**Product**

A six-axis robotic finishing arm, delivered on its own stand and with its gripper.

**Who needs it and why**

Foundries grind aluminium castings by hand on abrasive belts. The work is dusty, tiring and uneven. They want a robot that picks up a casting, presses it against the belt and turns it.

**Volume and cost**
- 2,000 a year
- Works cost of €22,000 or less, without the control cabinet

**Performance**
- Payload 60 kg including tooling, its centre of mass up to 150 mm beyond the flange and 150 mm off its axis
- Reach 2.05 m from the first axis to the wrist centre
- Speeds: 175°/s on the three main axes; 250, 250 and 360°/s on the wrist
- A full turn of ±180° on the first axis
- Work heights from 0.7 to 1.7 m above the floor
- Repeatability 0.1 mm
- Two-shift duty

**Gripping**
- Castings up to 5 kg, with a belt force up to 150 N
- Each casting has two 17 mm cored holes that face each other, mouths 238 ± 0.5 mm apart
- The casting stays held if air or current fails

**Size and mass**
- Floor area within 1.1 × 0.9 m
- At most 750 kg with stand and gripper

**Environment and safety**
- Abrasive dust and wash-down; arm sealed to IP67
- A trapped person can be freed joint by joint, and no single button may release a joint
- Position is kept through a week without power

**Must fit**
- Tool interface ISO 9409-1-80-6-M8
- The customer's 400 V cabinet: size 16 B power plug, M23 signal plug, M12 plug for the gripper signal
- 14 mm air hose, 6 bar, 5 bar at worst

The designer's answer:

## What 60 kg at full stretch asks

The payload's centre lies up to √(285² + 150²) = 322 mm from the wrist centre, because the flange face is 135 mm out. That gives 60 × 9.81 × 0.322 = 190 N m at the wrist.

For the larger joints I estimate 65 kg for the lower arm, 75 kg for the elbow with its motors, and 35 kg for forearm and wrist.

- Shoulder: payload 60 × 9.81 × 2.20 m = 1,295 N m. Links (65 × 0.45 + 75 × 1.0 + 35 × 1.6) × 9.81 = 1,570 N m. Total about 2.9 kN m.
- Elbow: payload 765 N m and links about 315 N m, so about 1.1 kN m.

The daily job is lighter: gripper and casting weigh about 10 kg, and the shoulder then holds about 1.8 kN m.

## Where the motors and the weight go

| Choice | Taken | Rejected, and why |
|---|---|---|
| Shoulder support | Motor and reducer alone | A balancer: 3.25 kN m already holds the 2.9 kN m, and its pivots would sit in grit |
| Main reducers | Cycloidal | Planetary with 3 arcmin of play: 0.87 mrad × 1.88 m = 1.6 mm at the wrist |
| Wrist motors | In the elbow; axes 5 and 6 are driven through concentric shafts | Motors in the wrist: power and resolver cables would have to cross axis 4 |
| Axis 4 gearing | Two hobbed spur stages | A fourth large bought reducer: less play, but it works against the cost target. Repeatability, checked below, reopens this choice |
| Lower arm | Ductile iron | Aluminium of the same section saves about 40 kg × 0.45 m, or 180 N m, but bends 2.4 times as far |
| Axis 1 stop | A pin that swings aside | A fixed pin: 40 mm of pin and at least 20 mm of lug at 195 mm radius cost 18° of the turn |
| Jaw force | Springs hold, air releases | Air holds: a burst hose drops the casting |

The lower arm's two axes lie 900 mm apart. The forearm's axis lies 175 mm above the elbow axis, and the wrist centre is 960 mm ahead. Reach is 175 + 900 + √(175² + 960²) = 2,051 mm.

A 600 mm pedestal puts the shoulder at 1,095 mm, near the middle of the work heights.

## Six drives against their loads

| Axis | Holding need, N m | Rated / peak, N m | Ratio | Motor at full speed, rpm |
|---|---|---|---|---|
| 1 | none, level | 1,700 / 4,400 | 154 | 4,490 |
| 2 | 2,900 | 3,250 / 5,900 | 161 | 4,700 |
| 3 | 1,100 | 1,300 / 2,900 | 149 | 4,350 |
| 4 | 190 | 280 / 560 | 93 | 3,880 |
| 5 | 190 | 240 / 500 | 108 | 4,490 |
| 6 | 88 | 120 / 240 | 78 | 4,680 |

The motors may run at 5,000 rpm. Axis 1 swings about 580 kg m² at full stretch, so its peak torque reaches full speed in about 0.4 s, leaving out the rotor's own inertia.

The main reducers contain the bearings that carry the links. Axis 1 uses a hollow unit, with its motor 135 mm to one side, so that the harness can rise through the centre.

Axis 4 turns in two 90 mm bore angular-contact bearings, 111 mm between centres. In the wrist, mitre gears turn the two drives sideways into the cheeks. Each mitre gear has its own setting shim. Axes 5 and 6 end in compact reducers. The wrist axes are coupled through the gears, and the cabinet must correct for that.

## Holding a casting without air

Two springs push the jaws apart with about 240 N each. Racks and a pinion join the jaws, so a push along the beam meets both springs: 480 N against 150 N of belt and 49 N of weight.

Air acts on the ring between the 36 mm bore and the 14 mm rod. At 5 bar that is 864 mm² × 0.5 = 432 N. The compressed spring needs about 310 N.

The jaws draw in 10 mm. With hole mouths 238 mm apart, the noses clear them by 1 mm a side, 0.75 mm at worst. That is little, so the approach must be accurate.

## Cables through a full turn

The motor cores, resolver cables and air hose form one 33 mm bundle. A mast holds its upper clamp above axis 1, which leaves 520 mm of straight length to twist: 180° / 0.52 m = 346°/m against the cables' 360°/m.

The 14 mm hose shears by 7 mm × 6.04 rad/m = 4.2% at its surface. I treat it as a wear part.

From the mast the lines loop past the shoulder, climb a channel in the lower arm and loop over the elbow. Only the gripper's signal cable and air hose cross axis 4, as a 660 mm bow between two clips.

## Castings, gears and plates at 2,000 a year

This volume pays for patterns and simple dies, but not for large pressure dies.

| Pieces | Material | Process | What it asks of the shape |
|---|---|---|---|
| Base, frame, lower arm, tilt housing | Ductile iron | Sand cast, milled | Draft, openings for cores |
| Elbow housing, gear case, forearm, wrist body | Aluminium A356 | Sand cast, milled | Deep threads, machined seats |
| Rear cover, two wrist covers | Aluminium A356 | Gravity die cast | Open inside, no undercuts |
| The arm's gears, pinions and layshaft | 16MnCr5 | Turned, hobbed, case-hardened | Room for the hob; teeth cut thin |
| Spindle and other shafts | 42CrMo4 | Turned or sawn, ground | Seats ground in line |
| Pedestal | Steel S235 | Laser-cut, welded | Flat plates |
| Brackets and lids | S235, S355 or stainless 304 | Laser-cut, some bent | One thickness each |
| Cable clamps | 6063-T6 | Extruded, sawn | Constant section |
| Gripper plate, post, beam | 6061-T6 | Milled from plate or bar | Pockets locate the post |
| Cable liner | Acetal | Injection moulded | Taper |
| Lid gaskets | Foam | Die-cut | Flat |

The cost target also leaves the flanks of the hobbed gears unground and gives each joint only its motor's resolver. Motors, reducers, bearings, seals, mitre gears, valve, air union, lifting eyes and batteries are bought.

## Keeping grit out and oil in

The arm's gears run in oil behind lip seals, O-rings and flange sealant, with plugs for changing it. Lids compress 3 mm foam to 2 mm on spacer rings. A bulkhead separates the electronics from the open cable passage, whose bottom plate has drain holes.

## Build order and service

1. The frame, reducer 1 and base are joined and bolted to the pedestal.
2. Reducer 2, motor 2, the lower arm and the elbow follow.
3. The harness is clamped in before motor 1 goes on.
4. The gear case with forearm and the wrist are built on benches, and the gear case is fitted.
5. The wrist motors enter from the rear, and come out the same way once the rear cover is off. The wrist goes on after them.
6. Boards, covers, gripper and lifting eyes come last.

## Check against the brief

| Target | Verdict |
|---|---|
| 60 kg at the given offset | Met for holding; the closest is axis 2, 2.9 of 3.25 kN m, with estimated link masses |
| Reach 2.05 m | Met, 2,051 mm |
| Speeds | Met for motor speed: 4,700 of 5,000 rpm for one axis, about 4,850 when all three wrist axes run together. That takes 364 of the 400 V before the windings' drop; this drop and the lowest mains voltage have still to be worked out. The main reducers at 29 rpm are to be tested |
| Full turn | Met for the motion, ±180°. The harness's life at 346 of 360°/m is to be tested |
| Work heights | Met; at 1.7 m the wrist centre still reaches 1.95 m out |
| Repeatability 0.1 mm | Missed by the sum when axis 4's load changes sides, and to be tested: 0.03 mm of play, at the tightest tooth, on wheel 4's 87.75 mm radius is 0.1 mm at 0.3 m, and the first stage adds 0.07 mm. At the casting, 0.36 m from axis 4 with the wrist bent square, that makes at least 0.17 × 0.36 / 0.3 = 0.2 mm. Axis 4 needs gearing with at most a third of this play, and cost rises; its kind, and its room in the gear case, have still to be worked out. Axis 1's spur stage adds 0.12 / 110 / 35 × 2,400 = 0.07 mm at full stretch, so its pinion must be matched for less play too |
| Two-shift duty | Missed for long fast work with 60 kg at full stretch: reducer 2, see below, then reaches (2,350 / 3,200)^(10/3) = 36% of its rated life. Reducer 3's 1,150 N m at 15 rpm pass the estimated 1,100 by under a tenth: the links must be weighed, and a larger unit taken if they need it. To be tested for the daily job |
| Gripping | Holding along the beam met by calculation for 5 kg and 150 N, also without air or current. Whether the belt can turn the casting on the noses, and entering it with 0.75 mm a side and 0.5 mm round each 16 mm nose, are to be tested |
| Floor area | Met, 1,000 × 800 mm, but only anchored: at full stretch with 60 kg the arm tips the stand with about 2.3 kN m, and the other weight holds 2.1. When axis 2 stops the stretched arm from full speed with its peak torque, 5.9 + 3.7 kN × 1.095 m + 0.3 = 10.3 kN m act at the floor. In the pattern of eight anchors a corner one then pulls with 10.3 × 0.58 = 6.0 kN, the stand's weight not counted, and axis 1 adds 1.7 kN of shear. Eight bonded M20 anchors come in the box, each for 12 kN of pull and 4 kN of shear, and the floor's concrete must bear that |
| Mass | To be weighed; 707 kg estimated without oil and harness, to which the larger reducer 2 and axis 4's new gearing add |
| IP67 | To be tested |
| Release by hand | Met for axes 1 to 3 with a hoist at hand: an enable button and the joint's own button, both held. If the cabinet gives no 24 V, it is switched off, its power plug is pulled, and a 24 V, 2 Ah release pack from the box is plugged in there and feeds the same buttons; a brake takes 0.75 A at most. Axes 2 and 3 drop when released, so a hoist carries the arm first: for axis 3 by the swivel eye on the forearm, as the elbow's lies almost over that axis, and for axis 2 by whichever of the two lies farther out from the shoulder. The forearm's eye then holds about 1,100 / 0.69 = 1.6 kN for axis 3, the elbow's up to 2,900 / 0.9 = 3.2 kN for axis 2, and each may bear 500 kg, or 4.9 kN, in any direction. Axes 4 to 6 can swing under an offset load, with up to 190 N m; a way to sling or prop the tool first must be added |
| Week without power | Met by calculation: a week takes 168 h × 0.01 A = 1.7 Ah, and the 4 Ah pack still holds 2.4 Ah when aged to 60%. The measuring board recharges it with 0.1 A, in 17 h after such a week; with a primary battery, time without power would add up |
| Tool interface, plugs, air | Met in size: six M8 on an 80 mm circle, 50 H7 recess; 16 B, M23 and M12 sockets; 14 mm inlet; at 5 bar 432 N against 310 N of spring. The plugs' pin layout is to be asked of the buyer |
| Cost | Not costed: all pieces must be priced against the €22,000 before release. Served by spur gearing on axis 4, unground flanks and single resolvers. The two battery packs, the lifting eyes and the anchors raise it, and the larger reducer 2 and axis 4's gearing with less play will raise it further |

Of these weak spots I accept the last; the first must change, and the second is open:

- Reducer 2 is rated 2,350 N m at 15 rpm. The daily job's holding torque stays below that, but long fast work with 60 kg at full stretch shortens its life. A larger unit must replace it, in wider seats of frame and lower arm, for at least 2,900 × 1.1 = 3,200 N m at 15 rpm, as the link masses are estimated; mass and cost grow. The frame's barrel, the horn round it and the lower arm's rim have still to be laid out for it, and the drive must stay limited to 5,900 N m, for which the anchors are sized.
- A crash at speed bends the axis 1 stop pin, which is then replaced. After a crash on axis 3, buffers and castings need inspection. Whether the pin stops the stretched arm's 580 × 3.05² / 2 = 2.7 kJ, and what buffers, castings and anchors take in a crash, must be worked out before release.
- The gripper is sized for 5 kg castings, not for the arm's full payload.

The model that follows still lacks the larger reducer 2, the gearing with less play on axes 1 and 4, the floor anchors, the release pack and a way to sling or prop the tool: no release without them.

design.py (build123d, millimetres) builds the pieces and their assembly, and ends with product, the parts list, where each made piece names the folder of its shop programs. Its other words: bodies: what moves as one, the first standing still; joins: how the copies of a body hold; joints: a tree, each at 0 in the pose drawn; stops: copies that meet at the end of a range; couples: gears, screws, belts and cables; followers: pushed along until they touch; springs: their two ends; order: each copy with the way it comes from, and how far; show: about six seconds of the product at work; stands: false if it is held, hung or bolted down; mounted: what a wall, door or bench holds; pushed: stays until it is moved on; yearly: how many are made in a year; spec: the ratings, loads, sizes and flows of such a product; drives: what moves each axis; tools: tool points with their payload; harnesses: wires and cables with their ends, holds and runs, cut to length; tolerances: datums, sizes and fits that matter, by piece. Part 1 of 6:

FILE: design.py
"""Six-axis finishing robot, 60 kg at 2.05 m, on its pedestal, with an air gripper.

Every link has its own frame: x forward, y to the robot's left, z up, with the lower arm upright and the forearm level.
"""
import math
from types import SimpleNamespace as Sizes

from build123d import *


# ---------------------------------------------------------------- words for places and sizes
WAYS = {"+x": (1, 0, 0), "-x": (-1, 0, 0), "+y": (0, 1, 0), "-y": (0, -1, 0), "+z": (0, 0, 1), "-z": (0, 0, -1)}
PITCH = {3: 0.5, 4: 0.7, 5: 0.8, 6: 1, 8: 1.25, 10: 1.5, 12: 1.75, 16: 2}
CAP_HEAD = {3: (5.5, 2.5), 4: (7, 3), 5: (8.5, 4), 6: (10, 5), 8: (13, 6), 10: (16, 8), 12: (18, 10), 16: (24, 14)}  # ISO 4762: head, key
NUT = {4: (7, 3.2, 5), 6: (10, 5.2, 7)}  # ISO 10511: across flats, hexagon, height
HERE, FLIP = Location(), Rot(180, 0, 0)
UP, DOWN = (Align.CENTER, Align.CENTER, Align.MIN), (Align.CENTER, Align.CENTER, Align.MAX)
DRAFT = 1.5
SLOPE = math.tan(math.radians(DRAFT))
LEAD_IN = 0.5
PRESS, LIGHT_PRESS, K5 = 0.03, 0.015, 0.005  # interference of an outer ring (N7), of a hub and of an inner ring
SLIP = 0.08  # a pilot is so much smaller than its bore
RUN = 0.1  # play between the fixed and the moving part of a bought unit
BACKLASH = 0.03  # each tooth is thinned by this part of its module: at module 1.5 a pair may close by 0.12, of which fits and quench take 0.11 at worst
SNUG = 0.03  # play of a ground pilot, or of a seat that takes retaining compound
O_RING = Sizes(cord=2, depth=1.5, width=2.7, land=1)  # in a face groove round a pilot: squeezed 25%, groove filled 78%
# Faces without an O-ring that close an oil room take flange sealant: gear case, spindle, wrist flange, cartridges, wrist reducers and covers


def facing(way, x=0, y=0, z=0):
    """A place whose z points that way, out of the metal."""
    return Plane((x, y, z), (0, 1, 0) if "x" in way else (1, 0, 0), WAYS[way]).location


def at_angles(place, circle, angles):
    return [place * Rot(0, 0, angle) * Pos(circle / 2, 0) for angle in angles]


def ring(place, circle, count, start=0):
    return at_angles(place, circle, [start + 360 * k / count for k in range(count)])


def pair(place, apart):
    return [place * Pos(side * apart / 2, 0) for side in (-1, 1)]


def lifted(places, by):
    return [place * Pos(0, 0, by) for place in places]


def polar(radius, angle):
    return radius * math.cos(math.radians(angle)), radius * math.sin(math.radians(angle))


def drilled(places, d, depth, seat=None, ream=False, through=True):
    """Plain holes. seat: diameter and height of a counterbore that stands on the place."""
    return Sizes(places=places, d=d, depth=depth, seat=seat, ream=ream, through=through, pitch=None)


def tapped(places, d, depth, pitch=None, through=False, seat=None):
    return Sizes(places=places, d=d, depth=depth, seat=seat, ream=False, through=through, pitch=pitch or PITCH[d])


def bored(places, d, depth, fit=True):
    """Round pockets. A fit is H7 and has a lead-in."""
    return Sizes(places=places if isinstance(places, list) else [places], d=d, depth=depth, fit=fit)


def marks(*places):
    """Home marks: two dimples face each other across a joint when its axis is at zero"""
    return drilled(list(places), 3, 2, through=False)


def stepped(start, outer, inner=None, rounds=None):
    """A turned shape from z = start on: each step is a diameter and the z at which it ends. rounds: the radius at a corner (diameter, z)."""
    return Sizes(start=start, end=outer[-1][1], outer=outer, inner=inner or [(0, outer[-1][1])], rounds=rounds or {})


def toothed(module, count, start, end, shift=0, thin=BACKLASH):
    return Sizes(module=module, count=count, start=start, end=end, shift=shift, thin=thin, tip=module * (count + 2 + 2 * shift))


def centres(a, b):
    return a.module * (a.count + b.count) / 2


def meshed(a, b, way, turn=0):
    """The angle of gear b, which lies in direction way from gear a, when a stands at turn."""
    return way + 180 + 180 / b.count - (turn - way) * a.count / b.count


# ---------------------------------------------------------------- axes
SHOULDER_X, SHOULDER_Z = 175, 495
ARM_LENGTH, ELBOW_RISE, FOREARM_LENGTH, FLANGE_X = 900, 175, 960, 135
POSE = (124.5, 0, 40, 28, -79, -20)
RANGES = ((-180, 180), (-90, 150), (-180, 75), (-400, 400), (-125, 120), (-400, 400))
SPEEDS = (175, 175, 175, 250, 250, 360)
PAYLOAD = 60

# ---------------------------------------------------------------- bought drives
# Servo motors with brake and resolver: flange face at z = 0, shaft along +z. Shafts and sockets
MOTOR_1 = Sizes(side=140, corner=20, length=340, cap=75, flange=14, pilot=130, circle=165, screw=10, shaft=28, shoulder=8, tip=50, key=8, thread=10, swivel=90, socket=30, torque=14, grams=17000)
MOTOR_2 = Sizes(**{**vars(MOTOR_1), "length": 360, "swivel": 45, "socket": 48, "torque": 24, "grams": 20000})
MOTOR_3 = Sizes(side=120, corner=16, length=315, cap=70, flange=12, pilot=110, circle=145, screw=8, shaft=24, shoulder=8, tip=50, key=8, thread=8, swivel=-10, socket=30, torque=11, grams=11000)
WRIST_MOTOR = Sizes(side=80, corner=10, length=170, cap=40, flange=10, pilot=70, circle=90, screw=6, shaft=19, shoulder=17, tip=40, key=6, thread=6, swivel=None, torque=3.2, grams=3900)
MOTOR_4 = Sizes(**{**vars(WRIST_MOTOR), "tip": 42, "key": None, "thread": 4, "bore": 9, "bore_depth": 22})  # its shaft is bored for the pinion's shank
PILOT_HEIGHT = 3
KEY_PROUD = {6: 2.5, 8: 3}  # DIN 6885: a key's width, and its height above the shaft
# Two-stage cycloidal reducers: mounting face at z = 0, output toward +z, three cranks. Insides
RING_PINS = 40
REDUCER_2 = Sizes(d=254, case=92, out=95, seat=208, carrier=206, pilot=110, case_circle=232, case_screw=10, case_count=16, grip=42,
                  circle=184, screw=12, rim=30, sun=toothed(1.25, 16, 66.5, 83, 0.2), crank=toothed(1.25, 64, -16, -2, -0.2), grams=30000)
REDUCER_3 = Sizes(d=206, case=67, out=70, seat=168, carrier=166, pilot=90, case_circle=187, case_screw=8, case_count=16, grip=34,
                  circle=148, screw=10, rim=34, sun=toothed(1, 17, 65, 83), crank=toothed(1, 63, -16, -2), grams=15000)
MOTOR_SETBACK = 83  # from a reducer's mounting face to its motor's flange
RIM_ANGLES = (70, 90, 110, *range(170, 371, 20))  # three screws lie behind the window
DOWEL_ANGLE, MARK_TURN = 140, Rot(0, 0, -180 / REDUCER_2.case_count)  # the home mark lies between two of the case's screws
# Hollow cycloidal reducer of axis 1, in the base's frame: the carrier stands, the case turns
REDUCER_1 = Sizes(foot=140, pilot=130, carrier=240, circle=200, case=280, top=238, flange=340, under=158, over=176, case_circle=308, bore=76, ratio=35)
CENTRE_GEAR, PINION_1_TEETH = toothed(2, 110, 260, 276, -0.4), toothed(2, 25, 30, 50, 0.4)
# Compact cycloidal reducers of the wrist, z from the wrist centre
REDUCER_5 = Sizes(out=34, carrier=100, pilot=50, circle=76, case=124, flange=148, back=78, case_circle=136, grip=34, ratio=29)
REDUCER_6 = Sizes(face=74, seat=78, case=100, front=116, out=119, carrier=75, pilot=28, circle=64, case_circle=89, grip=26, ratio=39)
PLUG = Sizes(d=14, pitch=1.5, length=9, head=19, height=4)  # DIN 908
# Ball bearings: bore, outside, width, outside of the inner ring
BEARINGS = {"4203": (17, 40, 16, 24), "6001": (12, 28, 8, 17.1), "6002": (15, 32, 9, 21), "6005": (25, 47, 12, 32), "6201": (12, 32, 10, 18.5), "6801": (12, 21, 5, 14.9), "6811": (55, 72, 9, 61), "71918": (90, 125, 18, 103)}
FLOATING = ("4203", "6001", "6005", "6801", "6811")  # one ring is pressed on the bench, and the other slides into its place
CIRCLIPS = {32: Sizes(groove=33.7, width=1.3, t=1.2, inside=27.3), 38: Sizes(groove=40, width=1.6, t=1.5, inside=32.6), 47: Sizes(groove=49.5, width=1.85, t=1.75, inside=40.5)}  # DIN 472, by the bore
STUD_CIRCLIP = Sizes(groove=11.5, width=1.1, t=1, outside=15.1, gap=3)  # DIN 471, for a 12 mm shaft

# ---------------------------------------------------------------- pedestal
PEDESTAL_WIDTH, PEDESTAL_DEPTH = 860, 660
PEDESTAL_HEIGHT = 600
PEDESTAL_TOP, PEDESTAL_WALL, PEDESTAL_FOOT, PEDESTAL_BRIM = 25, 6, 20, 70
PEDESTAL_WALL_HEIGHT = PEDESTAL_HEIGHT - PEDESTAL_TOP - PEDESTAL_FOOT

# ---------------------------------------------------------------- cable clamps: two like halves, screwed solid round bundles that are 0.5 thicker than the bores
ARM_CLAMP = Sizes(width=84, half=22, length=42, apart=73, bores={"air": (-23.5, 13.5), "signal": (-7.5, 13), "wrist": (9.5, 15.5), "motor": (25, 10.3)})
TRUNK_CLAMP = Sizes(width=102, half=22, length=51, apart=91, bores={"all": (0, 32.7)})

# ---------------------------------------------------------------- base
BASE_ROWS = [(0, 300, 256, 235), (30, 294, 254, 233), (60, 277, 250, 229), (90, 256, 242, 222), (115, 231, 221, 209), (132, 192, 180, 180)]  # z, front, side, rear
BASE_ROOM_ROWS = [(12, 283, 241, 220), (60, 262, 236, 215), (90, 239, 227, 207), (110, 216, 208, 195)]
BASE_CORNERS = (0.95, 0.45)  # front and rear radius, as parts of the half width
BASE_WALL, BASE_DECK = 12, 112
BASE_NECK, BASE_RIB_TOP, BASE_RIBS = 262, 144, 14
FOOT_HEIGHT, SOLE = 40, 3
FOOT_PADS = [(facing("-z", 256), 52, 100), *((facing("-z", -135, side * 204) * Rot(0, 0, -side * 19), 96, 46) for side in (1, -1))]  # place, length, width
FOOT_BOLTS = [Pos(x, side * y, FOOT_HEIGHT) for x, y in ((258, 27), (-114, 212), (-160, 196)) for side in (1, -1)]  # M16
GUIDE_SLEEVE = stepped(-6, [(25, 11.5)], [(17, 11.5)])  # shut in between the floors of its two seats
GUIDE_PLACES = lifted(FOOT_BOLTS[2:4], -FOOT_HEIGHT)
PEDESTAL_HOLES = [tapped(lifted(FOOT_BOLTS, PEDESTAL_TOP - FOOT_HEIGHT), 16, PEDESTAL_TOP, through=True)]
PEDESTAL_SEATS = Sizes(guides=bored(lifted(GUIDE_PLACES, PEDESTAL_TOP), GUIDE_SLEEVE.outer[0][0] - PRESS, 6))
BOX_BACK, BOX_HALF, BOX_TOP = -371, 132, 204
BOX_THROAT = [(236, 125), (244, 145), (264, BOX_TOP)]  # radius from axis 1 and height of its sloping front
STOP_LUG_X, STOP_LUG_TOP = -195, 178
STOP_LUG_ROWS = [(0, 0, 34, 20), (-8, -62, 56, 54)]  # x and z from its top, length, width: it flares to its root, so that the pin yields first
SHEET, GASKET, LID_GAP, SPACER = 3, 3, 2, 9  # a lid is screwed down on spacer rings, which squeezes its foam by a third
BASE_COVER = Sizes(place=Pos(-320, 0, BOX_TOP), length=100, width=250, rim=17, screws=[(x, y) for x in (-41, 41) for y in (-116, 0, 116)])
PANEL = Sizes(place=facing("-x", BOX_BACK, 0, 98), length=248, width=176, rim=18, screws=[(x, y) for x in (-115, 0, 115) for y in (-79, 0, 79) if x or y])
BOTTOM_PLATE, BOTTOM_CIRCLE, BOTTOM_OPENING, BOTTOM_RECESS = 300, 280, 256, 10
BOTTOM_SCREWS = ring(facing("-z", z=BOTTOM_RECESS), BOTTOM_CIRCLE, 6, 30)
DRAINS = ring(Pos(0, 0, SHEET), 220, 3)  # what runs down the cable sleeve leaves here
CARRIER_SCREWS = ring(facing("-z", z=BASE_DECK), REDUCER_1.circle, 12, 15)
BASE_CLAMP = Pos(-200, 0, 25) * Rot(0, 0, 90)
# The bulkhead parts the boards from the open cable sleeve. Its hole is drilled through the panel's opening, and squeezes the seal's wall by a sixth
BULKHEAD = Sizes(place=facing("-x", -171, 0, BASE_CLAMP.position.Z + TRUNK_CLAMP.half), t=10, hole=40, squeeze=1.2, flange=4.2)
# Reducer 1 drains through its carrier into a gallery in the deck, which ends in a plug on the robot's right
OIL_DRAIN = Sizes(port=Pos(0, -109, REDUCER_1.foot), d=8, ring=12, plug=facing("-y", 0, -229, 121), gallery=125, pad=13)
OIL_DRAIN_HOLES = [drilled([OIL_DRAIN.plug], PLUG.d - PLUG.pitch, OIL_DRAIN.gallery, through=False), tapped([OIL_DRAIN.plug], PLUG.d, 13, PLUG.pitch),
                   drilled([OIL_DRAIN.port], OIL_DRAIN.d, REDUCER_1.foot - OIL_DRAIN.plug.position.Z, through=False)]
EARTH_BAR = Sizes(place=Pos(-322, 42, 18) * Rot(0, 0, 90), length=124, side=12, ways=14, pitch=6.5)  # on bare iron
EARTH_SCREWS = pair(EARTH_BAR.place, EARTH_BAR.length - EARTH_BAR.side)
ACCESS_PLUGS = pair(BASE_CLAMP * Pos(0, 0, 96), TRUNK_CLAMP.apart)  # over the clamp's screws
RATING_PLATE = Sizes(place=facing("+y", 8, 253, 50) * Rot(8, 0, 0), length=128, width=70, t=1)
BASE_HOLES = [drilled(FOOT_BOLTS, 18, FOOT_HEIGHT, seat=(34, 4)), marks(Pos(STOP_LUG_X + 11, 0, STOP_LUG_TOP)),
              drilled(CARRIER_SCREWS, 13.5, REDUCER_1.foot - BASE_DECK, seat=(22, 4)), tapped(BOTTOM_SCREWS, 6, 12, through=True),
              tapped([BASE_COVER.place * Pos(x, y) for x, y in BASE_COVER.screws], 6, 13), tapped([PANEL.place * Pos(x, y) for x, y in PANEL.screws], 6, 13),
              tapped(pair(BASE_CLAMP, TRUNK_CLAMP.apart), 6, 13), tapped(EARTH_SCREWS, 6, 10), tapped(ACCESS_PLUGS, PLUG.d, 12, PLUG.pitch, through=True, seat=(22, 10)),
              drilled([BULKHEAD.place], BULKHEAD.hole, BULKHEAD.t), *OIL_DRAIN_HOLES]
BASE_SEATS = Sizes(pilot=bored(Pos(0, 0, REDUCER_1.foot), REDUCER_1.pilot, 8), recess=bored(facing("-z"), BOTTOM_PLATE + 2, BOTTOM_RECESS, False),
                   guides=bored([p * FLIP for p in GUIDE_PLACES], GUIDE_SLEEVE.outer[0][0] + SLIP, 12), drain=bored(OIL_DRAIN.port, OIL_DRAIN.ring + 2 * O_RING.cord, O_RING.depth, False))
SLEEVE = stepped(129, [(112, 134), (REDUCER_1.bore - SLIP, 140), (73, 143), (REDUCER_1.bore - SLIP, 158), (71, 270), (70, 312)], [(62, 312)], {(62, 129): 5, (62, 312): 3})
LINER = Sizes(d=61.5, wall=2, bell=4.5, flange=80, ear=14, length=187, taper=1.65, lip=1.5)  # it stands in the sleeve on three screwed ears, and the cables glide on it
SLEEVE_FLANGE = SLEEVE.outer[0][1] - SLEEVE.start
SLEEVE_CIRCLE = 98
SLEEVE_SCREWS, LINER_SCREWS = (ring(facing("-z", z=SLEEVE.start), SLEEVE_CIRCLE, *pattern) for pattern in ((6, 30), (3, 0)))
SLEEVE_HOLES = [drilled(SLEEVE_SCREWS, 5.5, SLEEVE_FLANGE), tapped(LINER_SCREWS, 4, SLEEVE_FLANGE, through=True)]
# On the connector panel, x runs to the robot's left and y downward. All
POWER_SOCKET = Sizes(at=(20, 40), cut=(82, 36), flange=(113, 43), screws=[(x, y) for x in (-51.5, 51.5) for y in (-16, 16)])  # housing size 16 B
ROUND_SOCKETS = {"signal": (-80, -25, 20), "user": (-92, 12, 16), "air": (-68, 48, 20)}  # x, y, thread
BRAKE_BOARD = Sizes(at=(30, -30), length=140, width=46, screws=[(x, y) for x in (-65, 0, 65) for y in (-18, 18)], buttons=[(x, 7) for x in (*range(-58, 33, 18), 58)])  # six axes, and enable
BUTTON_GUARD = Sizes(length=150, width=32, t=6, opening=17)  # the buttons lie 3 below its face
MEASURING_BOARD = Sizes(at=(0, -28), length=60, width=150, screws=[(x, y) for x in (-25, 25) for y in (-70, 0, 70)])
BOARD, STANDOFF, BUTTON_HOLE = 1.6, 12, 10
LINK_NETS = ("+24V", "GND", "LINK_A", "LINK_B", "SCREEN")
BRAKE_NETS = ("+24V_BRAKE", "BRAKES_OFF", *(f"BRAKE{axis}" for axis in range(1, 7)), *["0V_BRAKE"] * 8)  # each coil has a return pin of its own
RESOLVER_NETS = {axis: (f"EXC{1 + (axis > 3)}", f"REF{1 + (axis > 3)}", *(f"{wave}{axis}{side}" for wave in ("SIN", "COS") for side in "PN"), "SCREEN") for axis in range(1, 7)}
BATTERY = Sizes(at=(0, 78), size=(40, 54, 40), screws=[(-24, 0), (24, 0)])  # four cells 18500
BUTTON_CAP = stepped(-6.8, [(5, -4.2), (BUTTON_HOLE + 1.2, -SHEET), (BUTTON_HOLE, 0), (14, 3)])
BULKHEAD_THREAD, ELBOW_FITTING = 18, 24
BASE_COVER_HOLES, PANEL_HOLES = ([drilled([Pos(*unit.at) * Pos(x, y, SHEET) for x, y in unit.screws], 4.2, SHEET) for unit in units] for units in ((MEASURING_BOARD, BATTERY), (BRAKE_BOARD,)))

# ---------------------------------------------------------------- frame
DRUM_R, DRUM_TOP, DRUM_CEILING = 168, 296, 280
BARREL_R, BARREL_BACK = 132, 42
SEAT_2 = facing("-y", SHOULDER_X, -105, SHOULDER_Z)
MOTOR_2_SEAT = SEAT_2 * Pos(0, 0, -MOTOR_SETBACK) * Rot(0, 0, 180)
MOTOR_1_SEAT = facing("-z", -centres(CENTRE_GEAR, PINION_1_TEETH), 0, 308) * Rot(0, 0, -90)
# One skin rises out of the drum, juts forward as a chin and sideways as the horn that stops axis 2, and runs into the barrel.
# z, front; x and y of the nose's corner, the valley, the horn's corner and the left corner; y of the right and the left heel
TRUNK_ROWS = [(204, 146, (142, -38), (132, -70), (110, -102), (134, 62), -126, 122),
              (232, 176, (171, -46), (147, -81), (131, -116), (163, 68), -126, 120),
              (260, 246, (240, -61), (167, -93), (154, -137), (234, 68), -118, 108),
              (288, 302, (297, -75), (185, -102), (173, -161), (292, 62), -109, 86),
              (318, 307, (302, -78), (192, -104), (181, -175), (301, 54), -122, 62),
              (350, 305, (300, -73), (196, -101), (181, -178), (300, 46), -162, 45),
              (382, 306, (301, -67), (205, -97), (181, -177), (302, 39), -176, 36),
              (418, 307, (303, -61), (228, -94), (181, -160), (304, 34), -162, 32),
              (456, 309, (305, -56), (258, -92), (181, -124), (305, 31), -125, 30),
              (496, 310, (306, -52), (275, -88), (181, -93), (306, 28), -93, 28)]
TRUNK_BACK = 48
HORN = Sizes(top=384, root=-101)  # its cradle lies round reducer 2
UPRIGHT_ROWS = [(285, 47, 276, -84, 46, 80), (325, 47, 291, -88, 44, 84), (380, 50, 295, -88, 36, 80), (435, 54, 297, -90, 31, 66), (490, 58, 296, -96, 28, 40)]  # the core, less the wall: z, back, front, right, left, right front radius
FRAME_WALL = 14
BARREL_RIB = Pos(SHOULDER_X, -50, SHOULDER_Z) * Rot(0, 5, 0) * Pos(0, 0, BARREL_R + 12) * Rot(0, 0, 90) * Rot(0, -DRAFT, 0)
DRUM_BOSS = facing("-y", -16, -DRUM_R - 5, 202)
FRAME_WINDOW = Sizes(place=facing("+y", SHOULDER_X, 44, 333), size=(130, 40))  # for the core
OUTER_CLAMP = facing("-y", -28, -173, 272)
# A mast holds the upper clamp over axis 1, so that the harness twists over 520 of straight length: 346 degrees a metre
MAST = Sizes(place=facing("-x", 36, -52, SHOULDER_Z) * Rot(0, -DRAFT, 0), t=6, apart=77, half=50, edge=22, head=(51, -150))
MAST_SCREWS = pair(MAST.place, MAST.apart)
MAST_HOLES = [drilled(pair(Pos(0, 0, MAST.t), MAST.apart), 6.6, MAST.t), tapped(pair(Pos(*MAST.head, MAST.t), TRUNK_CLAMP.apart), 6, MAST.t, through=True)]
UPPER_CLAMP = MAST.place * Pos(*MAST.head, MAST.t)
NOSE_RIDGE = facing("+x", 300, 0, 318) * Rot(2, 0, 0)  # the nose is flat to both sides of the parting
NOSE_PAD = NOSE_RIDGE * Rot(0, -DRAFT, 0) * Pos(-32, 0)
# The lug swings the stop pin until its collar lies on a flank of the frame's pocket. A crash at speed bends the pin, which is then replaced
STOP_PIN = stepped(-96, [(40, 17), (32, 55)], rounds={(32, 17): 3})
STOP_COLLAR = stepped(20, [(42, STOP_PIN.end)], [(31.6, STOP_PIN.end)])
STOP_PIVOT, STOP_SWING = Pos(195, 0, 246), 30
STOP_POCKET = Sizes(mouth=20, reach=60)  # from the axle: to its mouth, to its end
STOP_EAR = Sizes(r=29, apex=-66, top=(57, 44), edge=9)  # y and z from the axle
STOP_AXLE, STOP_DOWEL = facing("+x", 252, 0, STOP_PIVOT.position.Z), Sizes(d=20, length=90, sunk=5)
STOP_WASHERS = [facing(way, x, 0, STOP_PIVOT.position.Z) for way, x in (("+x", 172.5), ("-x", 217.5))]  # rubber, 3 thick: they hold the pin where the lug left it
STOP_PIN_HOLES = [drilled([facing("+x", 20)], STOP_DOWEL.d + 0.25, 40)]
STOP_PAD = Sizes(place=facing("+x", 168, -122, 326) * Rot(0, math.degrees(math.atan2(-3, 56)), 0) * Pos(-33, 0), side=38, height=54, t=18, floor=5)  # the peak torque squeezes it by 4, and its screw lies 7 deep
GAUGE_DROP, GAUGE_APART = -24, 36
GAUGE_SCREWS = pair(NOSE_PAD * Pos(0, GAUGE_DROP), GAUGE_APART)
ZERO_MARK = Sizes(place=NOSE_PAD * Pos(12, 12), length=14, width=54, t=1)
CASE_1_SCREWS = ring(facing("-z", z=REDUCER_1.over), REDUCER_1.case_circle, 14)
SLEEVE_SEAL = stepped(0, [(85, 8)], [(70, 8)])
V_RING = Sizes(z=DRUM_TOP - 2, bore=68.5, lip=82, height=11)  # turns grit away from the sleeve seal
FRAME_PLUGS = [*at_angles(MOTOR_2_SEAT * FLIP, 172, (90, 270)), Pos(-20, -100, DRUM_TOP + 2), Pos(-20, 100, DRUM_TOP + 2), Rot(0, 0, 24) * facing("-y", 0, -DRUM_R, 222)]
MOTOR_2_SCREWS = ring(MOTOR_2_SEAT * FLIP, MOTOR_2.circle, 4, 45)  # set in thread sealant, with a 450 mm bit extension along the motor's corners
FRAME_HOLES = [tapped(CASE_1_SCREWS, 12, 25), tapped(ring(SEAT_2, REDUCER_2.case_circle, REDUCER_2.case_count), 10, 21),
               tapped(ring(MOTOR_1_SEAT * FLIP, MOTOR_1.circle, 4, 45), 10, 19), tapped(MOTOR_2_SCREWS, 10, 30, through=True),
               tapped(pair(OUTER_CLAMP, ARM_CLAMP.apart) + GAUGE_SCREWS, 6, 13), tapped(MAST_SCREWS, 6, 11), tapped([STOP_PAD.place], 6, 13),
               tapped(FRAME_PLUGS, PLUG.d, 32, PLUG.pitch, through=True, seat=(22, 3)), drilled([STOP_AXLE], STOP_DOWEL.d, STOP_DOWEL.sunk + STOP_DOWEL.length + 2, ream=True, through=False),
               marks(facing("-x", -DRUM_R, 0, 192))]
FRAME_SEATS = Sizes(case_1=bored(facing("-z", z=REDUCER_1.over), REDUCER_1.case, 14), seal=bored(facing("-z", z=DRUM_CEILING), SLEEVE_SEAL.outer[0][0], SLEEVE_SEAL.end),
                    sleeve=bored(facing("-z", z=DRUM_CEILING), 74, 24, False), v_ring=bored(Pos(0, 0, V_RING.z + 10), V_RING.lip + 2, 10, False),
                    motor_1=bored(MOTOR_1_SEAT * FLIP, MOTOR_1.pilot, 5), case_2=bored(SEAT_2, REDUCER_2.seat, 8),
                    pocket=bored(MOTOR_2_SEAT * FLIP * Pos(0, 0, 4), 200, 4, False), motor_2=bored(MOTOR_2_SEAT * FLIP, MOTOR_2.pilot, 5))
PINION_1 = stepped(MOTOR_1.shoulder, [(42, PINION_1_TEETH.start), (PINION_1_TEETH.tip, MOTOR_1.tip)], [(MOTOR_1.shaft, MOTOR_1.tip)])
PINION_2 = stepped(MOTOR_2.shoulder, [(42, 54.5), (17, REDUCER_2.sun.start), (REDUCER_2.sun.tip, REDUCER_2.sun.end)], [(MOTOR_2.shaft, 50.5), (0, REDUCER_2.sun.end)])
PINION_3 = stepped(MOTOR_3.shoulder, [(36, 54), (13.5, REDUCER_3.sun.start), (REDUCER_3.sun.tip, REDUCER_3.sun.end)], [(MOTOR_3.shaft, 50.5), (0, REDUCER_3.sun.end)])
PINION_2_HOLES, PINION_3_HOLES = ([drilled([Pos(0, 0, shape.end)], d, shape.end - shape.inner[0][1])] for shape, d in ((PINION_2, 11), (PINION_3, 8.5)))

# ---------------------------------------------------------------- lower arm: axis 2 at its origin
ARM_PARTING, ARM_OUTSIDE, ARM_WALL = -244, -294, 10
ARM_ROWS = [(-34, 119, -270, -205), (20, 112, -276, -205), (74, 102, -281, -208), (128, 94, -285, -202), (182, 90, -286, -179), (236, 88, -286, -162), (290, 87, -286, -156),
            (344, 86, -286, -154), (398, 85, -286, -154), (452, 84, -286, -154), (506, 83, -286, -155), (560, 82, -286, -156), (614, 81, -285, -158), (668, 81, -284, -163),
            (722, 81, -281, -174), (776, 82, -276, -189), (830, 85, -268, -195), (884, 91, -258, -195), (938, 97, -255, -195)]  # z, half width, outer face, inner face
ARM_BEVEL = 24
SPINE_HALF = (76, 60)  # the domes at shoulder and elbow
SPINE_COVE = 5
SPINE_SIDE = [(-272, -90), (ARM_OUTSIDE, 10, 400), (ARM_OUTSIDE, 790, 500), (-266, 975)]  # y, z
RIM_2 = Sizes(place=facing("-y", 0, SEAT_2.position.Y - REDUCER_2.out), r=122, lip=109, window=(104, 54))
SEAT_3 = facing("-y", 0, -120, -ELBOW_RISE)
RIM_3 = Sizes(place=facing("-y", 0, SEAT_3.position.Y - REDUCER_3.out, ARM_LENGTH) * Rot(0, 0, 180), r=100, lip=88, window=(86, 44))
CHANNEL = Sizes(start=235, end=560, width=70, depth=24)
ARM_CLAMPS = [facing("-y", 0, ARM_OUTSIDE, z) for z in (190, 725)]
ARM_BOSSES = [facing("-y", x, ARM_OUTSIDE + 2, z) for x in (-68, 68) for z in (247, 500)]
ARM_MOUNT = facing("+x", 94, -222, 138)
ARM_LUG = Sizes(place=facing("+y", 60, -135, 165) * Rot(0, 0, 27), length=34, width=46)  # stops axis 2 forward, flat on the frame's pad
DAMPER = Sizes(place=facing("+x", 88, -207, 335) * Rot(0, DRAFT, 0), side=70, height=20, floor=9, bush=(8.4, 12, 8))
# The first buffer stops axis 2 backward; the other two stop axis 3 on the lugs of the elbow housing
BUFFER = Sizes(places=[facing("+y", -68, -186, 148), *pair(facing("+y", 0, -154, 770), 60)], d=44, shape=stepped(-14, [(25 - SNUG, 0), (40, 28)], [(13, 16), (19, 28)]))
RIM_SCREWS = [lifted(at_angles(rim.place, unit.circle, RIM_ANGLES), unit.rim) for rim, unit in ((RIM_2, REDUCER_2), (RIM_3, REDUCER_3))]
RIM_DOWELS = [at_angles(rim.place, unit.circle, [DOWEL_ANGLE])[0] * FLIP for rim, unit in ((RIM_2, REDUCER_2), (RIM_3, REDUCER_3))]
ARM_SEATS = Sizes(shoulder=bored(RIM_2.place * FLIP, REDUCER_2.pilot, 8), elbow=bored(RIM_3.place * FLIP, REDUCER_3.pilot, 8), buffers=bored(BUFFER.places, 25, 15))
ARM_HOLES = [drilled(RIM_SCREWS[0], 13.5, REDUCER_2.rim, seat=(21, 26)), drilled(RIM_SCREWS[1], 12, REDUCER_3.rim, seat=(18, 26)),
             tapped([p for clamp in ARM_CLAMPS for p in pair(clamp, ARM_CLAMP.apart)], 6, 13), tapped(ARM_BOSSES, 8, 12),
             tapped([DAMPER.place, ARM_MOUNT], 8, 18, through=True), tapped(lifted(BUFFER.places, -ARM_SEATS.buffers.depth), 12, 22), drilled(RIM_DOWELS, 10, 14, ream=True, through=False),
             marks(*(facing("-y", *rim.place.position) * MARK_TURN * facing("-x", 1 - rim.r, 0, 5) for rim in (RIM_2, RIM_3)))]

# ---------------------------------------------------------------- elbow: origin on axis 4, above axis 3
# One casting holds the motor bay, the motors' wall and the gear room; the gear case closes it at the front, and runs out into the nose
BAY_BACK, BAY_FRONT, WALL_FRONT, CASE_BACK = -118, 100, 116, 186
ELBOW_ROWS = [(BAY_BACK, -116, 137, -78), (-42, -118, 143, -84), (34, -119, 146, -95), (110, -118, 147, -107), (CASE_BACK, -114, 146, -113)]  # x, right side, top, floor
ELBOW_LEFT, ELBOW_WALL = 146, 9
ELBOW_CHIN = Sizes(side=[(40, -70), (40, -215), (104, -232), (182, -122), (182, -70)], right=-108, left=28, edge=16)  # it carries the gear room down into the barrel: x, z
MOTOR_WALL = Sizes(back=102, front=114, hub=28)
NOSE_FRONT, NOSE_R = 374, 92
# x, the nose's radius, and the part of the way from the housing's outline to that circle
CASE_ROWS = [(CASE_BACK, 98, 0), (193, 98, 0.02), (200, 98, 0.05), (209, 98, 0.15), (215, 98, 0.31), (220, 98, 0.49), (226, 98, 0.67), (236, 98, 0.83), (249, 97, 0.93), (264, 96.5, 0.98),
             *((x, NOSE_R + (NOSE_FRONT - x) / 24, 1) for x in range(278, NOSE_FRONT + 1, 16))]
CASE_RIB = facing("+x", 234) * Rot(0, 0, 118) * Pos(120, 0) * Rot(0, 38, 0)
ELBOW_BARREL_R, ELBOW_BARREL_BACK = 116, 30
# Two cast lugs meet the buffers with flat, radial faces, 3 degrees past each end of axis 3's range. Their other corners, at the top and at the foot: x and z from that axis
ELBOW_LUGS = Sizes(overrun=3, inner=109, outer=156, top=-151, foot=-96, front=([(140, 52), (96, 52)], [(166, 76), (80, 76)]), rear=([(94, 124), (94, 69), (72, 83)], [(128, 146), (122, 46), (69, 82)]))
MOTOR_3_SEAT = SEAT_3 * Pos(0, 0, -MOTOR_SETBACK) * Rot(0, 0, 90)
REAR_COVER_DEPTH, COVER_WALL, REAR_GASKET_RIM, REAR_BOSS = 20, 6, 22, 22
REAR_COVER_ROWS = [(0, 0), (7, 0.5), (13, 2), (17.5, 5.5), (REAR_COVER_DEPTH, 11)]  # how far behind its rim, and how far inside
# The wrist's input gears
FINE_BACKLASH = 0.075  # 0.12 in the first stage of axis 4: its centres may close by 0.16, of which pilot, seats and quench take 0.12 at worst
PINION_4_TEETH, LAY_WHEEL_TEETH = toothed(0.8, 13, MOTOR_4.tip, 57, 0.4, FINE_BACKLASH), toothed(0.8, 145, 143, 156, -0.4, FINE_BACKLASH)
LAY_PINION_TEETH, WHEEL_4_TEETH = toothed(1.5, 14, 166, 199, 0.4), toothed(1.5, 117, 167, 197, -0.4)
WRIST_PINION_TEETH, WHEEL_5_TEETH, WHEEL_6_TEETH = toothed(1.5, 28, 30, 40), toothed(1.5, 56, 130, 140), toothed(1.5, 56, 117, 127)
LAY_ANGLE, MOTOR_4_ANGLE = 42, 165
# Both seats of the layshaft are bored from the dowels of case and housing. Layshafts are sorted by tooth thickness, and matched to wheel 4 for 0.03 at its tightest tooth
LAY_AT = polar(centres(LAY_PINION_TEETH, WHEEL_4_TEETH), LAY_ANGLE)
MOTOR_4_AT = tuple(a + b for a, b in zip(LAY_AT, polar(centres(PINION_4_TEETH, LAY_WHEEL_TEETH), MOTOR_4_ANGLE)))
WRIST_MOTORS_AT = [MOTOR_4_AT, (centres(WRIST_PINION_TEETH, WHEEL_5_TEETH), 0), (-centres(WRIST_PINION_TEETH, WHEEL_6_TEETH), 0)]
WRIST_MOTOR_SEATS = [facing("+x", BAY_FRONT, y, z) for y, z in WRIST_MOTORS_AT]
# Pinion 4 goes into the motor's shaft chilled, up to its teeth. The fit bears five times the peak torque, and a screw through the pinion holds it in
PINION_4 = stepped(MOTOR_4.tip - MOTOR_4.bore_depth + 1, [(MOTOR_4.bore + 0.02, PINION_4_TEETH.start), (PINION_4_TEETH.tip, PINION_4_TEETH.end)])
PINION_4_HOLES = [drilled([Pos(0, 0, PINION_4.end)], 4.3, PINION_4.end - PINION_4.start)]
WRIST_PINION = stepped(WRIST_MOTOR.shoulder, [(32, WRIST_PINION_TEETH.start), (WRIST_PINION_TEETH.tip, WRIST_MOTOR.tip)], [(WRIST_MOTOR.shaft, WRIST_MOTOR.tip)])
LAYSHAFT = stepped(108.5, [(12, WALL_FRONT), (18, LAY_PINION_TEETH.start), (LAY_PINION_TEETH.tip, LAY_PINION_TEETH.end), (17, 215.5)])
LAY_BEARINGS = (108, 200)
LAY_WHEEL = stepped(120, [(32, LAY_WHEEL_TEETH.start), (LAY_WHEEL_TEETH.tip, LAY_WHEEL_TEETH.end), (32, LAY_PINION_TEETH.start)], [(18 - LIGHT_PRESS, LAY_PINION_TEETH.start)])  # its long hub stiffens the shaft
SPINDLE_BEARINGS, SPINDLE_PILOT = (205, 316), 80  # a shim behind the rear one, picked to fit, sets the preload
COLLAR_X, SPIGOT_LENGTH = NOSE_FRONT + 2, 24
SPINDLE = stepped(204, [(90, 224), (89.6, 315), (90, 334), (100, 346), (140, COLLAR_X)], [(56, 212), (54, COLLAR_X - SPIGOT_LENGTH - 1), (SPINDLE_PILOT, COLLAR_X)])
WHEEL_4 = stepped(WHEEL_4_TEETH.start, [(WHEEL_4_TEETH.tip, WHEEL_4_TEETH.end), (100, SPINDLE.start), (56 - SNUG, 209)], [(47, 181), (40, 188), (34, 209)])
WHEEL_5 = stepped(130, [(WHEEL_5_TEETH.tip, WHEEL_5_TEETH.end), (38, WHEEL_4.start - 1), (31.8, WHEEL_4.start)], [(25 + SNUG, WHEEL_4.start)])
WHEEL_6 = stepped(107, [(22, WHEEL_6_TEETH.start), (WHEEL_6_TEETH.tip, WHEEL_6_TEETH.end)], [(12, WHEEL_6_TEETH.end)])
WHEEL_4_FACE = Rot(0, 0, LAY_ANGLE - POSE[3]) * facing("-z", z=SPINDLE.start)  # the lay wheel lies between two of its screws
WHEEL_4_SCREWS, WHEEL_4_DOWEL = ring(WHEEL_4_FACE, 73, 8, 22.5), WHEEL_4_FACE * Pos(36.5, 0)
FOREARM_SCREWS, FOREARM_DOWEL = ring(facing("-z", z=COLLAR_X), 119, 10, 18), facing("-z", 59.5, 0, COLLAR_X)
WHEEL_4_HOLES = [drilled(lifted(WHEEL_4_SCREWS, 30), 9, 30, seat=(14, 7)), drilled(lifted([WHEEL_4_DOWEL], 37), 6, 37, ream=True)]
SPINDLE_HOLES = [tapped(WHEEL_4_SCREWS, 8, 17), drilled([WHEEL_4_DOWEL], 6, 11, ream=True, through=False), drilled(lifted(FOREARM_SCREWS, 30), 9, 30), drilled(lifted([FOREARM_DOWEL], 30), 6, 30, ream=True)]
NOSE_SEAL = stepped(362, [(160, NOSE_FRONT)], [(140, NOSE_FRONT)])
NOSE_SEALS = (NOSE_SEAL.start - NOSE_FRONT, 0)  # both run on the spindle's hardened flange: one holds the oil, one wipes off dust
GEAR_ROOM_R, LAY_ROOM_R, GEAR_ROOM_FRONT = 93, 30, 200
CASE_SCREWS_AT = [(-96, 68), (40, 130), (126, 123), (130, -12), (117, -85), (52, -98), (-51, -98), (-89, -84)]
CASE_SCREW_SEAT, CASE_SPOT_FACE, SCALLOP_R = 202, (21, 2), 11.5
CASE_SCREWS = [facing("+x", CASE_SCREW_SEAT, y, z) for y, z in CASE_SCREWS_AT]
CASE_DOWELS = [facing("-x", CASE_BACK, y, z) for y, z in ((-62, 124), (128, -46))]  # a round pin and a diamond pin
CASE_DIAMOND = Plane(CASE_DOWELS[1].position, CASE_DOWELS[0].position - CASE_DOWELS[1].position, WAYS["-x"]).location
REAR_SCREWS = [facing("-x", BAY_BACK, y, z) for y, z in ((-98, 76), (-62, 122), (92, 121), (133, 70), (133, 20), (30, -64), (-36, -64))]  # clear of the motors' way out
BRACKET_PAD_X = 124
SIDE_MOUNTS = [facing("-y", -60, -114, 84), facing("-y", 140, -114, 84)]  # for the user's equipment
# A hoist holds the arm by the forearm's eye before axis 3 is released, and by the eye farther out from the shoulder before axis 2 is. Each sits on a milled face, over a boss inside the casting
LIFTING_EYE = Sizes(d=12, length=18, collar=30, height=12, ring=20, wire=5, seat=(32, 5), boss=34, depth=28)
ELBOW_EYE, FOREARM_EYE = facing("+z", 30, 85, 141), facing("+z", 690, 0, 49)
BAY_RIBS = [(facing("-y", 40, -123, -6), 70), (facing("-y", 40, -121, 41), 36)]  # place, length
NOSE_CLIP = facing("+y", 310, NOSE_R + 0.8, 0)  # holds the valve's lines
BRACKET_SCREWS = [facing("+x", BRACKET_PAD_X, y, -243) for y in (-70, 10)]
# A hole for each cable, 0.2 under its jacket: height, diameter and pitch of each row of three
GROMMET = Sizes(place=facing("+y", -76, 144, 45), hole=46, wall=10, face=56, stock=2, shape=stepped(-13, [(53, -9.5), (49, -0.5), (53, 3)]), rows={"wrist": (7, 7.4, 12), "signal": (-9, 4.8, 9)})
GROMMET_HOLES = {name: drilled([Pos(x, -z, GROMMET.shape.end) for x in (0, pitch, -pitch)], d, GROMMET.shape.end - GROMMET.shape.start) for name, (z, d, pitch) in GROMMET.rows.items()}
MOTOR_3_SCREWS = ring(MOTOR_3_SEAT * FLIP, MOTOR_3.circle, 4, 45)
ELBOW_PLUGS = at_angles(MOTOR_3_SEAT * FLIP, 142, (90, 270))
# One plug fills the gear room, the other drains the chin
CASE_PLUGS = [facing("+x", 212, 84, 112), facing("+y", 131, ELBOW_CHIN.left - 1, -152)]
HOUSING_DOWELS = drilled([p * FLIP for p in CASE_DOWELS], 8, 13, ream=True, through=False)
WRIST_MOTOR_SCREWS = [p for seat in WRIST_MOTOR_SEATS for p in ring(seat * FLIP, WRIST_MOTOR.circle, 4, 45)]
ELBOW_HOLES = [tapped(ring(SEAT_3, REDUCER_3.case_circle, REDUCER_3.case_count), 8, 18), tapped(MOTOR_3_SCREWS, 8, 36, through=True),
               tapped(lifted(CASE_SCREWS, CASE_BACK - CASE_SCREW_SEAT), 10, 25), tapped(REAR_SCREWS, 6, REAR_BOSS, through=True), tapped(BRACKET_SCREWS, 6, 14),
               HOUSING_DOWELS, tapped(WRIST_MOTOR_SCREWS, 6, WALL_FRONT - BAY_FRONT, through=True), tapped(CASE_PLUGS[1:], PLUG.d, 14, PLUG.pitch, through=True, seat=(22, 2)),
               tapped(ELBOW_PLUGS, PLUG.d, 32, PLUG.pitch, through=True), tapped(SIDE_MOUNTS, 8, 10),
               tapped([ELBOW_EYE], LIFTING_EYE.d, 20, seat=LIFTING_EYE.seat)]
LAY_FLOAT = 0.3  # takes up the lengths of case, housing and layshaft
REAR_LAY_SEAT = facing("+x", WALL_FRONT, *LAY_AT)
ELBOW_SEATS = Sizes(case=bored(SEAT_3, REDUCER_3.seat, 8), pocket=bored(MOTOR_3_SEAT * FLIP * Pos(0, 0, 4), 166, 4, False), motor=bored(MOTOR_3_SEAT * FLIP * Pos(0, 0, 4), MOTOR_3.pilot, 9, False),
                    grommet=bored(GROMMET.place, GROMMET.hole, GROMMET.wall + GROMMET.stock + 1), outer_face=bored(lifted([GROMMET.place], GROMMET.stock), GROMMET.face, GROMMET.stock, False),
                    inner_face=bored(lifted([GROMMET.place], -GROMMET.wall), GROMMET.face, 2 * GROMMET.stock, False),
                    pilots=bored(lifted(WRIST_MOTOR_SEATS, MOTOR_WALL.front - BAY_FRONT), WRIST_MOTOR.pilot, MOTOR_WALL.front - BAY_FRONT + 0.5),
                    hub=bored(facing("+x", MOTOR_WALL.front), MOTOR_WALL.hub, 9, False), relief=bored(REAR_LAY_SEAT, 22, 9, False), layshaft=bored(REAR_LAY_SEAT, BEARINGS["6001"][1], BEARINGS["6001"][2] + LAY_FLOAT))
SPINDLE_SEAT = BEARINGS["71918"][1] - PRESS  # N7, as aluminium grows more than the rings
NOSE_FLOOR = SPINDLE_BEARINGS[1] + BEARINGS["71918"][2]
LAY_SEAT = facing("-x", LAY_BEARINGS[1], *LAY_AT)
GEAR_CASE_SEATS = Sizes(rear=bored(facing("-x", GEAR_ROOM_FRONT), SPINDLE_SEAT, SPINDLE_BEARINGS[0] + BEARINGS["71918"][2] - GEAR_ROOM_FRONT),
                        layshaft=bored(LAY_SEAT, *BEARINGS["4203"][1:3]), relief=bored(LAY_SEAT, 32, BEARINGS["4203"][2] + 1.5, False),
                        nose=bored(facing("+x", NOSE_FRONT), 144, NOSE_FRONT - NOSE_FLOOR, False), front=bored(facing("+x", NOSE_FLOOR), SPINDLE_SEAT, BEARINGS["71918"][2]),
                        seal=bored(facing("+x", NOSE_FRONT), NOSE_SEAL.outer[0][0], 2 * (NOSE_FRONT - NOSE_SEAL.start)))
GEAR_CASE_HOLES = [drilled(CASE_SCREWS, 11, CASE_SCREW_SEAT - CASE_BACK, seat=CASE_SPOT_FACE), drilled(CASE_DOWELS, 8, 13, ream=True, through=False),
                   tapped(CASE_PLUGS[:1], PLUG.d, CASE_PLUGS[0].position.X - CASE_BACK, PLUG.pitch, through=True, seat=(23, 16)), tapped([NOSE_CLIP], 6, 10, seat=(26, 3)), marks(Pos(NOSE_FRONT - 5, 0, NOSE_R + 0.2))]
REAR_COVER_HOLES = [drilled(lifted(REAR_SCREWS, 13), 6.6, 13, seat=(12, 14))]

# ---------------------------------------------------------------- forearm and wrist: the wrist's origin is its centre
SMALL_MITRE, LARGE_MITRE = Sizes(module=1.5, count=20, face=6), Sizes(module=2, count=24, face=8)
MITRE_BACK, MITRE_PIN, HOLLOW_MITRE_BACK = 36, 31, 57  # from the cone's apex
# Each mitre gear has a shim of its own, ground or picked to the mounting distance that is measured in its housing; a dial on the next spur gear proves the backlash
SET_SHIM = 1
CHEEK_PINION_TEETH, CHEEK_WHEEL_TEETH = toothed(1.5, 56, 84, 93), toothed(1.5, 104, 84, 93)
SIDE_GEAR_TEETH = toothed(1.5, 40, 84, 96)
CROSS_X = -centres(CHEEK_PINION_TEETH, CHEEK_WHEEL_TEETH)
APEX = FOREARM_LENGTH + CROSS_X
WRIST_BACK, WRIST_HALF, SLOT_HALF, POCKET_FLOOR, COVER_TOP = -182, 90, 53, 70, 111
# Each cheek is a disc that sweeps into a square tail: its radius and the tail's half height, at the rim. The right one holds the gears of axis 5, the left one those of axis 6
CHEEKS = {"-y": (95, 72), "+y": (64, 58)}
LEFT_CHEEK_ROOT = (79, 67)  # it tapers from the slot to its rim
CHEEK_RIM, CHEEK_SWEEP, TAIL_CORNER = 13.5, 110, 16
COVER_ROWS = [(WRIST_HALF, 0), (96, 1), (101, 4), (105, 10), (108, 19), (110, 30), (COVER_TOP, 42)]  # the dome: z, and how far it lies inside the rim
COVER_ROOM_ROWS = [(WRIST_HALF, CHEEK_RIM), (94.5, CHEEK_RIM + 0.5), (99, 24), (102, 42)]
SLOT_CLEAR = 64  # from axis 6 to the slot's floor, at full tilt
FOREARM_END = FOREARM_LENGTH + WRIST_BACK

FOREARM_NOSE = FOREARM_END + 8
FOREARM_ROWS = [(400, 60, 18), (520, 55, 18), (640, 51, 19), (765, 49, 20)]  # x, half width, bevel
FOREARM_WALL, COLLAR_R, WRIST_PILOT = 9, 90, 70
WRIST_FLANGE = Sizes(width=152, height=116, t=18)
WRIST_SCREWS = [facing("-x", WRIST_BACK, y, z) for y in (-60, 60) for z in (-43, 43)]
WRIST_SCREW_FLATS = ring(facing("-x", FOREARM_END - WRIST_FLANGE.t), 124, 4, 45)
WRIST_DOWEL = facing("-x", WRIST_BACK, 0, 46)
VALVE_PAD = facing("-y", 625, -60, 0)
FOREARM_CLIP_PAD = facing("+y", 526, 63, 0)  # in line with the nose's clip at the middle of axis 4's range
LINE_CLIP = Sizes(bore=11, outside=17, width=15, at=(15, 10), t=2)
HOSE_STRAP = Sizes(x=577, width=24, t=2, saddle=(-20, 69), side=24, bore=9.6, eyes=(574, 594), rim=11)
FOREARM_HOLES = [tapped([facing("+x") * p for p in FOREARM_SCREWS], 8, 17), drilled([facing("+x") * FOREARM_DOWEL], 6, 11, ream=True, through=False),
                 drilled([Pos(FOREARM_LENGTH, 0) * p for p in lifted(WRIST_SCREWS, WRIST_FLANGE.t)], 11, WRIST_FLANGE.t),
                 drilled([Pos(FOREARM_LENGTH, 0) * WRIST_DOWEL * FLIP], 6, 11, ream=True, through=False), tapped(pair(VALVE_PAD, 36), 6, 12),
                 tapped([FOREARM_CLIP_PAD], 6, 10), tapped([FOREARM_EYE], LIFTING_EYE.d, 20, seat=LIFTING_EYE.seat), marks(Pos(COLLAR_X + 5, 0, COLLAR_R))]
# Each long shaft is located by its front bearing
HOLLOW_BEARINGS = (WHEEL_4.start, APEX - HOLLOW_MITRE_BACK - 1 - BEARINGS["6005"][2])  # a shim before the front one, picked to fit, sets the mitres' backlash
HOLLOW_SEAL, INNER_SEAL = stepped(0, [(40, 7)], [(25, 7)]), stepped(137, [(21, 142)], [(12, 142)])
HOLLOW_SEALS = (WHEEL_4.inner[0][1], HOLLOW_BEARINGS[1] - 11)
HOLLOW_COLLAR = HOLLOW_BEARINGS[1] - SET_SHIM  # the front bearing is pressed up to it, over a sharp-edged shim
FOREARM_CLIP = facing("+x", HOLLOW_BEARINGS[1] + BEARINGS["6005"][2] + CIRCLIPS[47].t)
FOREARM_SEATS = Sizes(bearing=bored(facing("+x", FOREARM_NOSE), BEARINGS["6005"][1], FOREARM_NOSE - HOLLOW_BEARINGS[1]),
                      seal=bored(facing("+x", HOLLOW_BEARINGS[1]), HOLLOW_SEAL.outer[0][0], HOLLOW_BEARINGS[1] - HOLLOW_SEALS[1]), clip=bored(FOREARM_CLIP, CIRCLIPS[47].groove, CIRCLIPS[47].width, False))
INNER_BEARINGS = (WHEEL_5.start + 1, APEX - MITRE_BACK - BEARINGS["6801"][2])  # the front one lies on the inner shaft's shoulder, and on a shim in the hollow shaft
HOLLOW_SHAFT = stepped(WHEEL_5.start, [(25, HOLLOW_COLLAR - 2.5), (26, HOLLOW_COLLAR), (25, APEX - MITRE_BACK)],
                       [(21, INNER_SEAL.end), (20, INNER_BEARINGS[1] - SET_SHIM), (21, APEX - MITRE_BACK)])
# The inner shaft's thick body keeps the overhung mitre gear in mesh and the front bearing square
# It is longer than the lathe takes, so each journal is pressed into it up to a collar; the front collar is also the bearing's shoulder
JOURNAL = Sizes(d=12, collar=15, t=2, shank=24, socket=26)
INNER_BODY = Sizes(d=17, start=148, end=INNER_BEARINGS[1] - JOURNAL.t)
INNER_SHAFT = stepped(INNER_BODY.start, [(INNER_BODY.d, INNER_BODY.end)], [(JOURNAL.d, INNER_BODY.start + JOURNAL.socket), (0, INNER_BODY.end - JOURNAL.socket), (JOURNAL.d, INNER_BODY.end)])
REAR_JOURNAL = stepped(WHEEL_6.start, [(JOURNAL.d, INNER_BODY.start - JOURNAL.t), (JOURNAL.collar, INNER_BODY.start), (JOURNAL.d + PRESS, INNER_BODY.start + JOURNAL.shank)])
FRONT_JOURNAL = stepped(INNER_BODY.end - JOURNAL.shank, [(JOURNAL.d + PRESS, INNER_BODY.end), (JOURNAL.collar, INNER_BEARINGS[1]), (JOURNAL.d, APEX - 22)])
WHEEL_6_PIN = 112
REAR_JOURNAL_HOLES, FRONT_JOURNAL_HOLES = ([drilled([facing("+x", JOURNAL.d / 2, 0, z)], 4, JOURNAL.d)] for z in (WHEEL_6_PIN, APEX - MITRE_PIN))
WHEEL_6_HOLES = [drilled([facing("+x", 11, 0, WHEEL_6_PIN)], 4, 22)]
# Three like bearing cartridges carry the cross shafts
CARTRIDGE_SEAT = 55
CARTRIDGE = stepped(34, [(CARTRIDGE_SEAT - 0.02, POCKET_FLOOR + SET_SHIM), (78, 83)], [(34, 39), (32 - LIGHT_PRESS, 48), (27, 74), (32 - LIGHT_PRESS, 83)])  # g6: it slides into the tilt bearing
CARTRIDGE_BEARINGS = (39, 74)
BEARING_SPACER = stepped(CARTRIDGE.inner[1][1], [(20, CARTRIDGE_BEARINGS[1])], [(15.2, CARTRIDGE_BEARINGS[1])])  # matched to its cartridge; it leads the gear's press past the balls
CARTRIDGE_PLACES = [facing("-y", CROSS_X), facing("+y", CROSS_X), facing("+y")]
CARTRIDGE_SCREWS = ring(Pos(0, 0, POCKET_FLOOR), 66, 4, 45)
CARTRIDGE_HOLES = [drilled(lifted(CARTRIDGE_SCREWS, 8), 4.5, 8 - SET_SHIM, seat=(8, 5))]
CROSS_SHAFT = stepped(22, [(12, MITRE_BACK), (19, CARTRIDGE_BEARINGS[0]), (15.012, SIDE_GEAR_TEETH.end)])  # m5
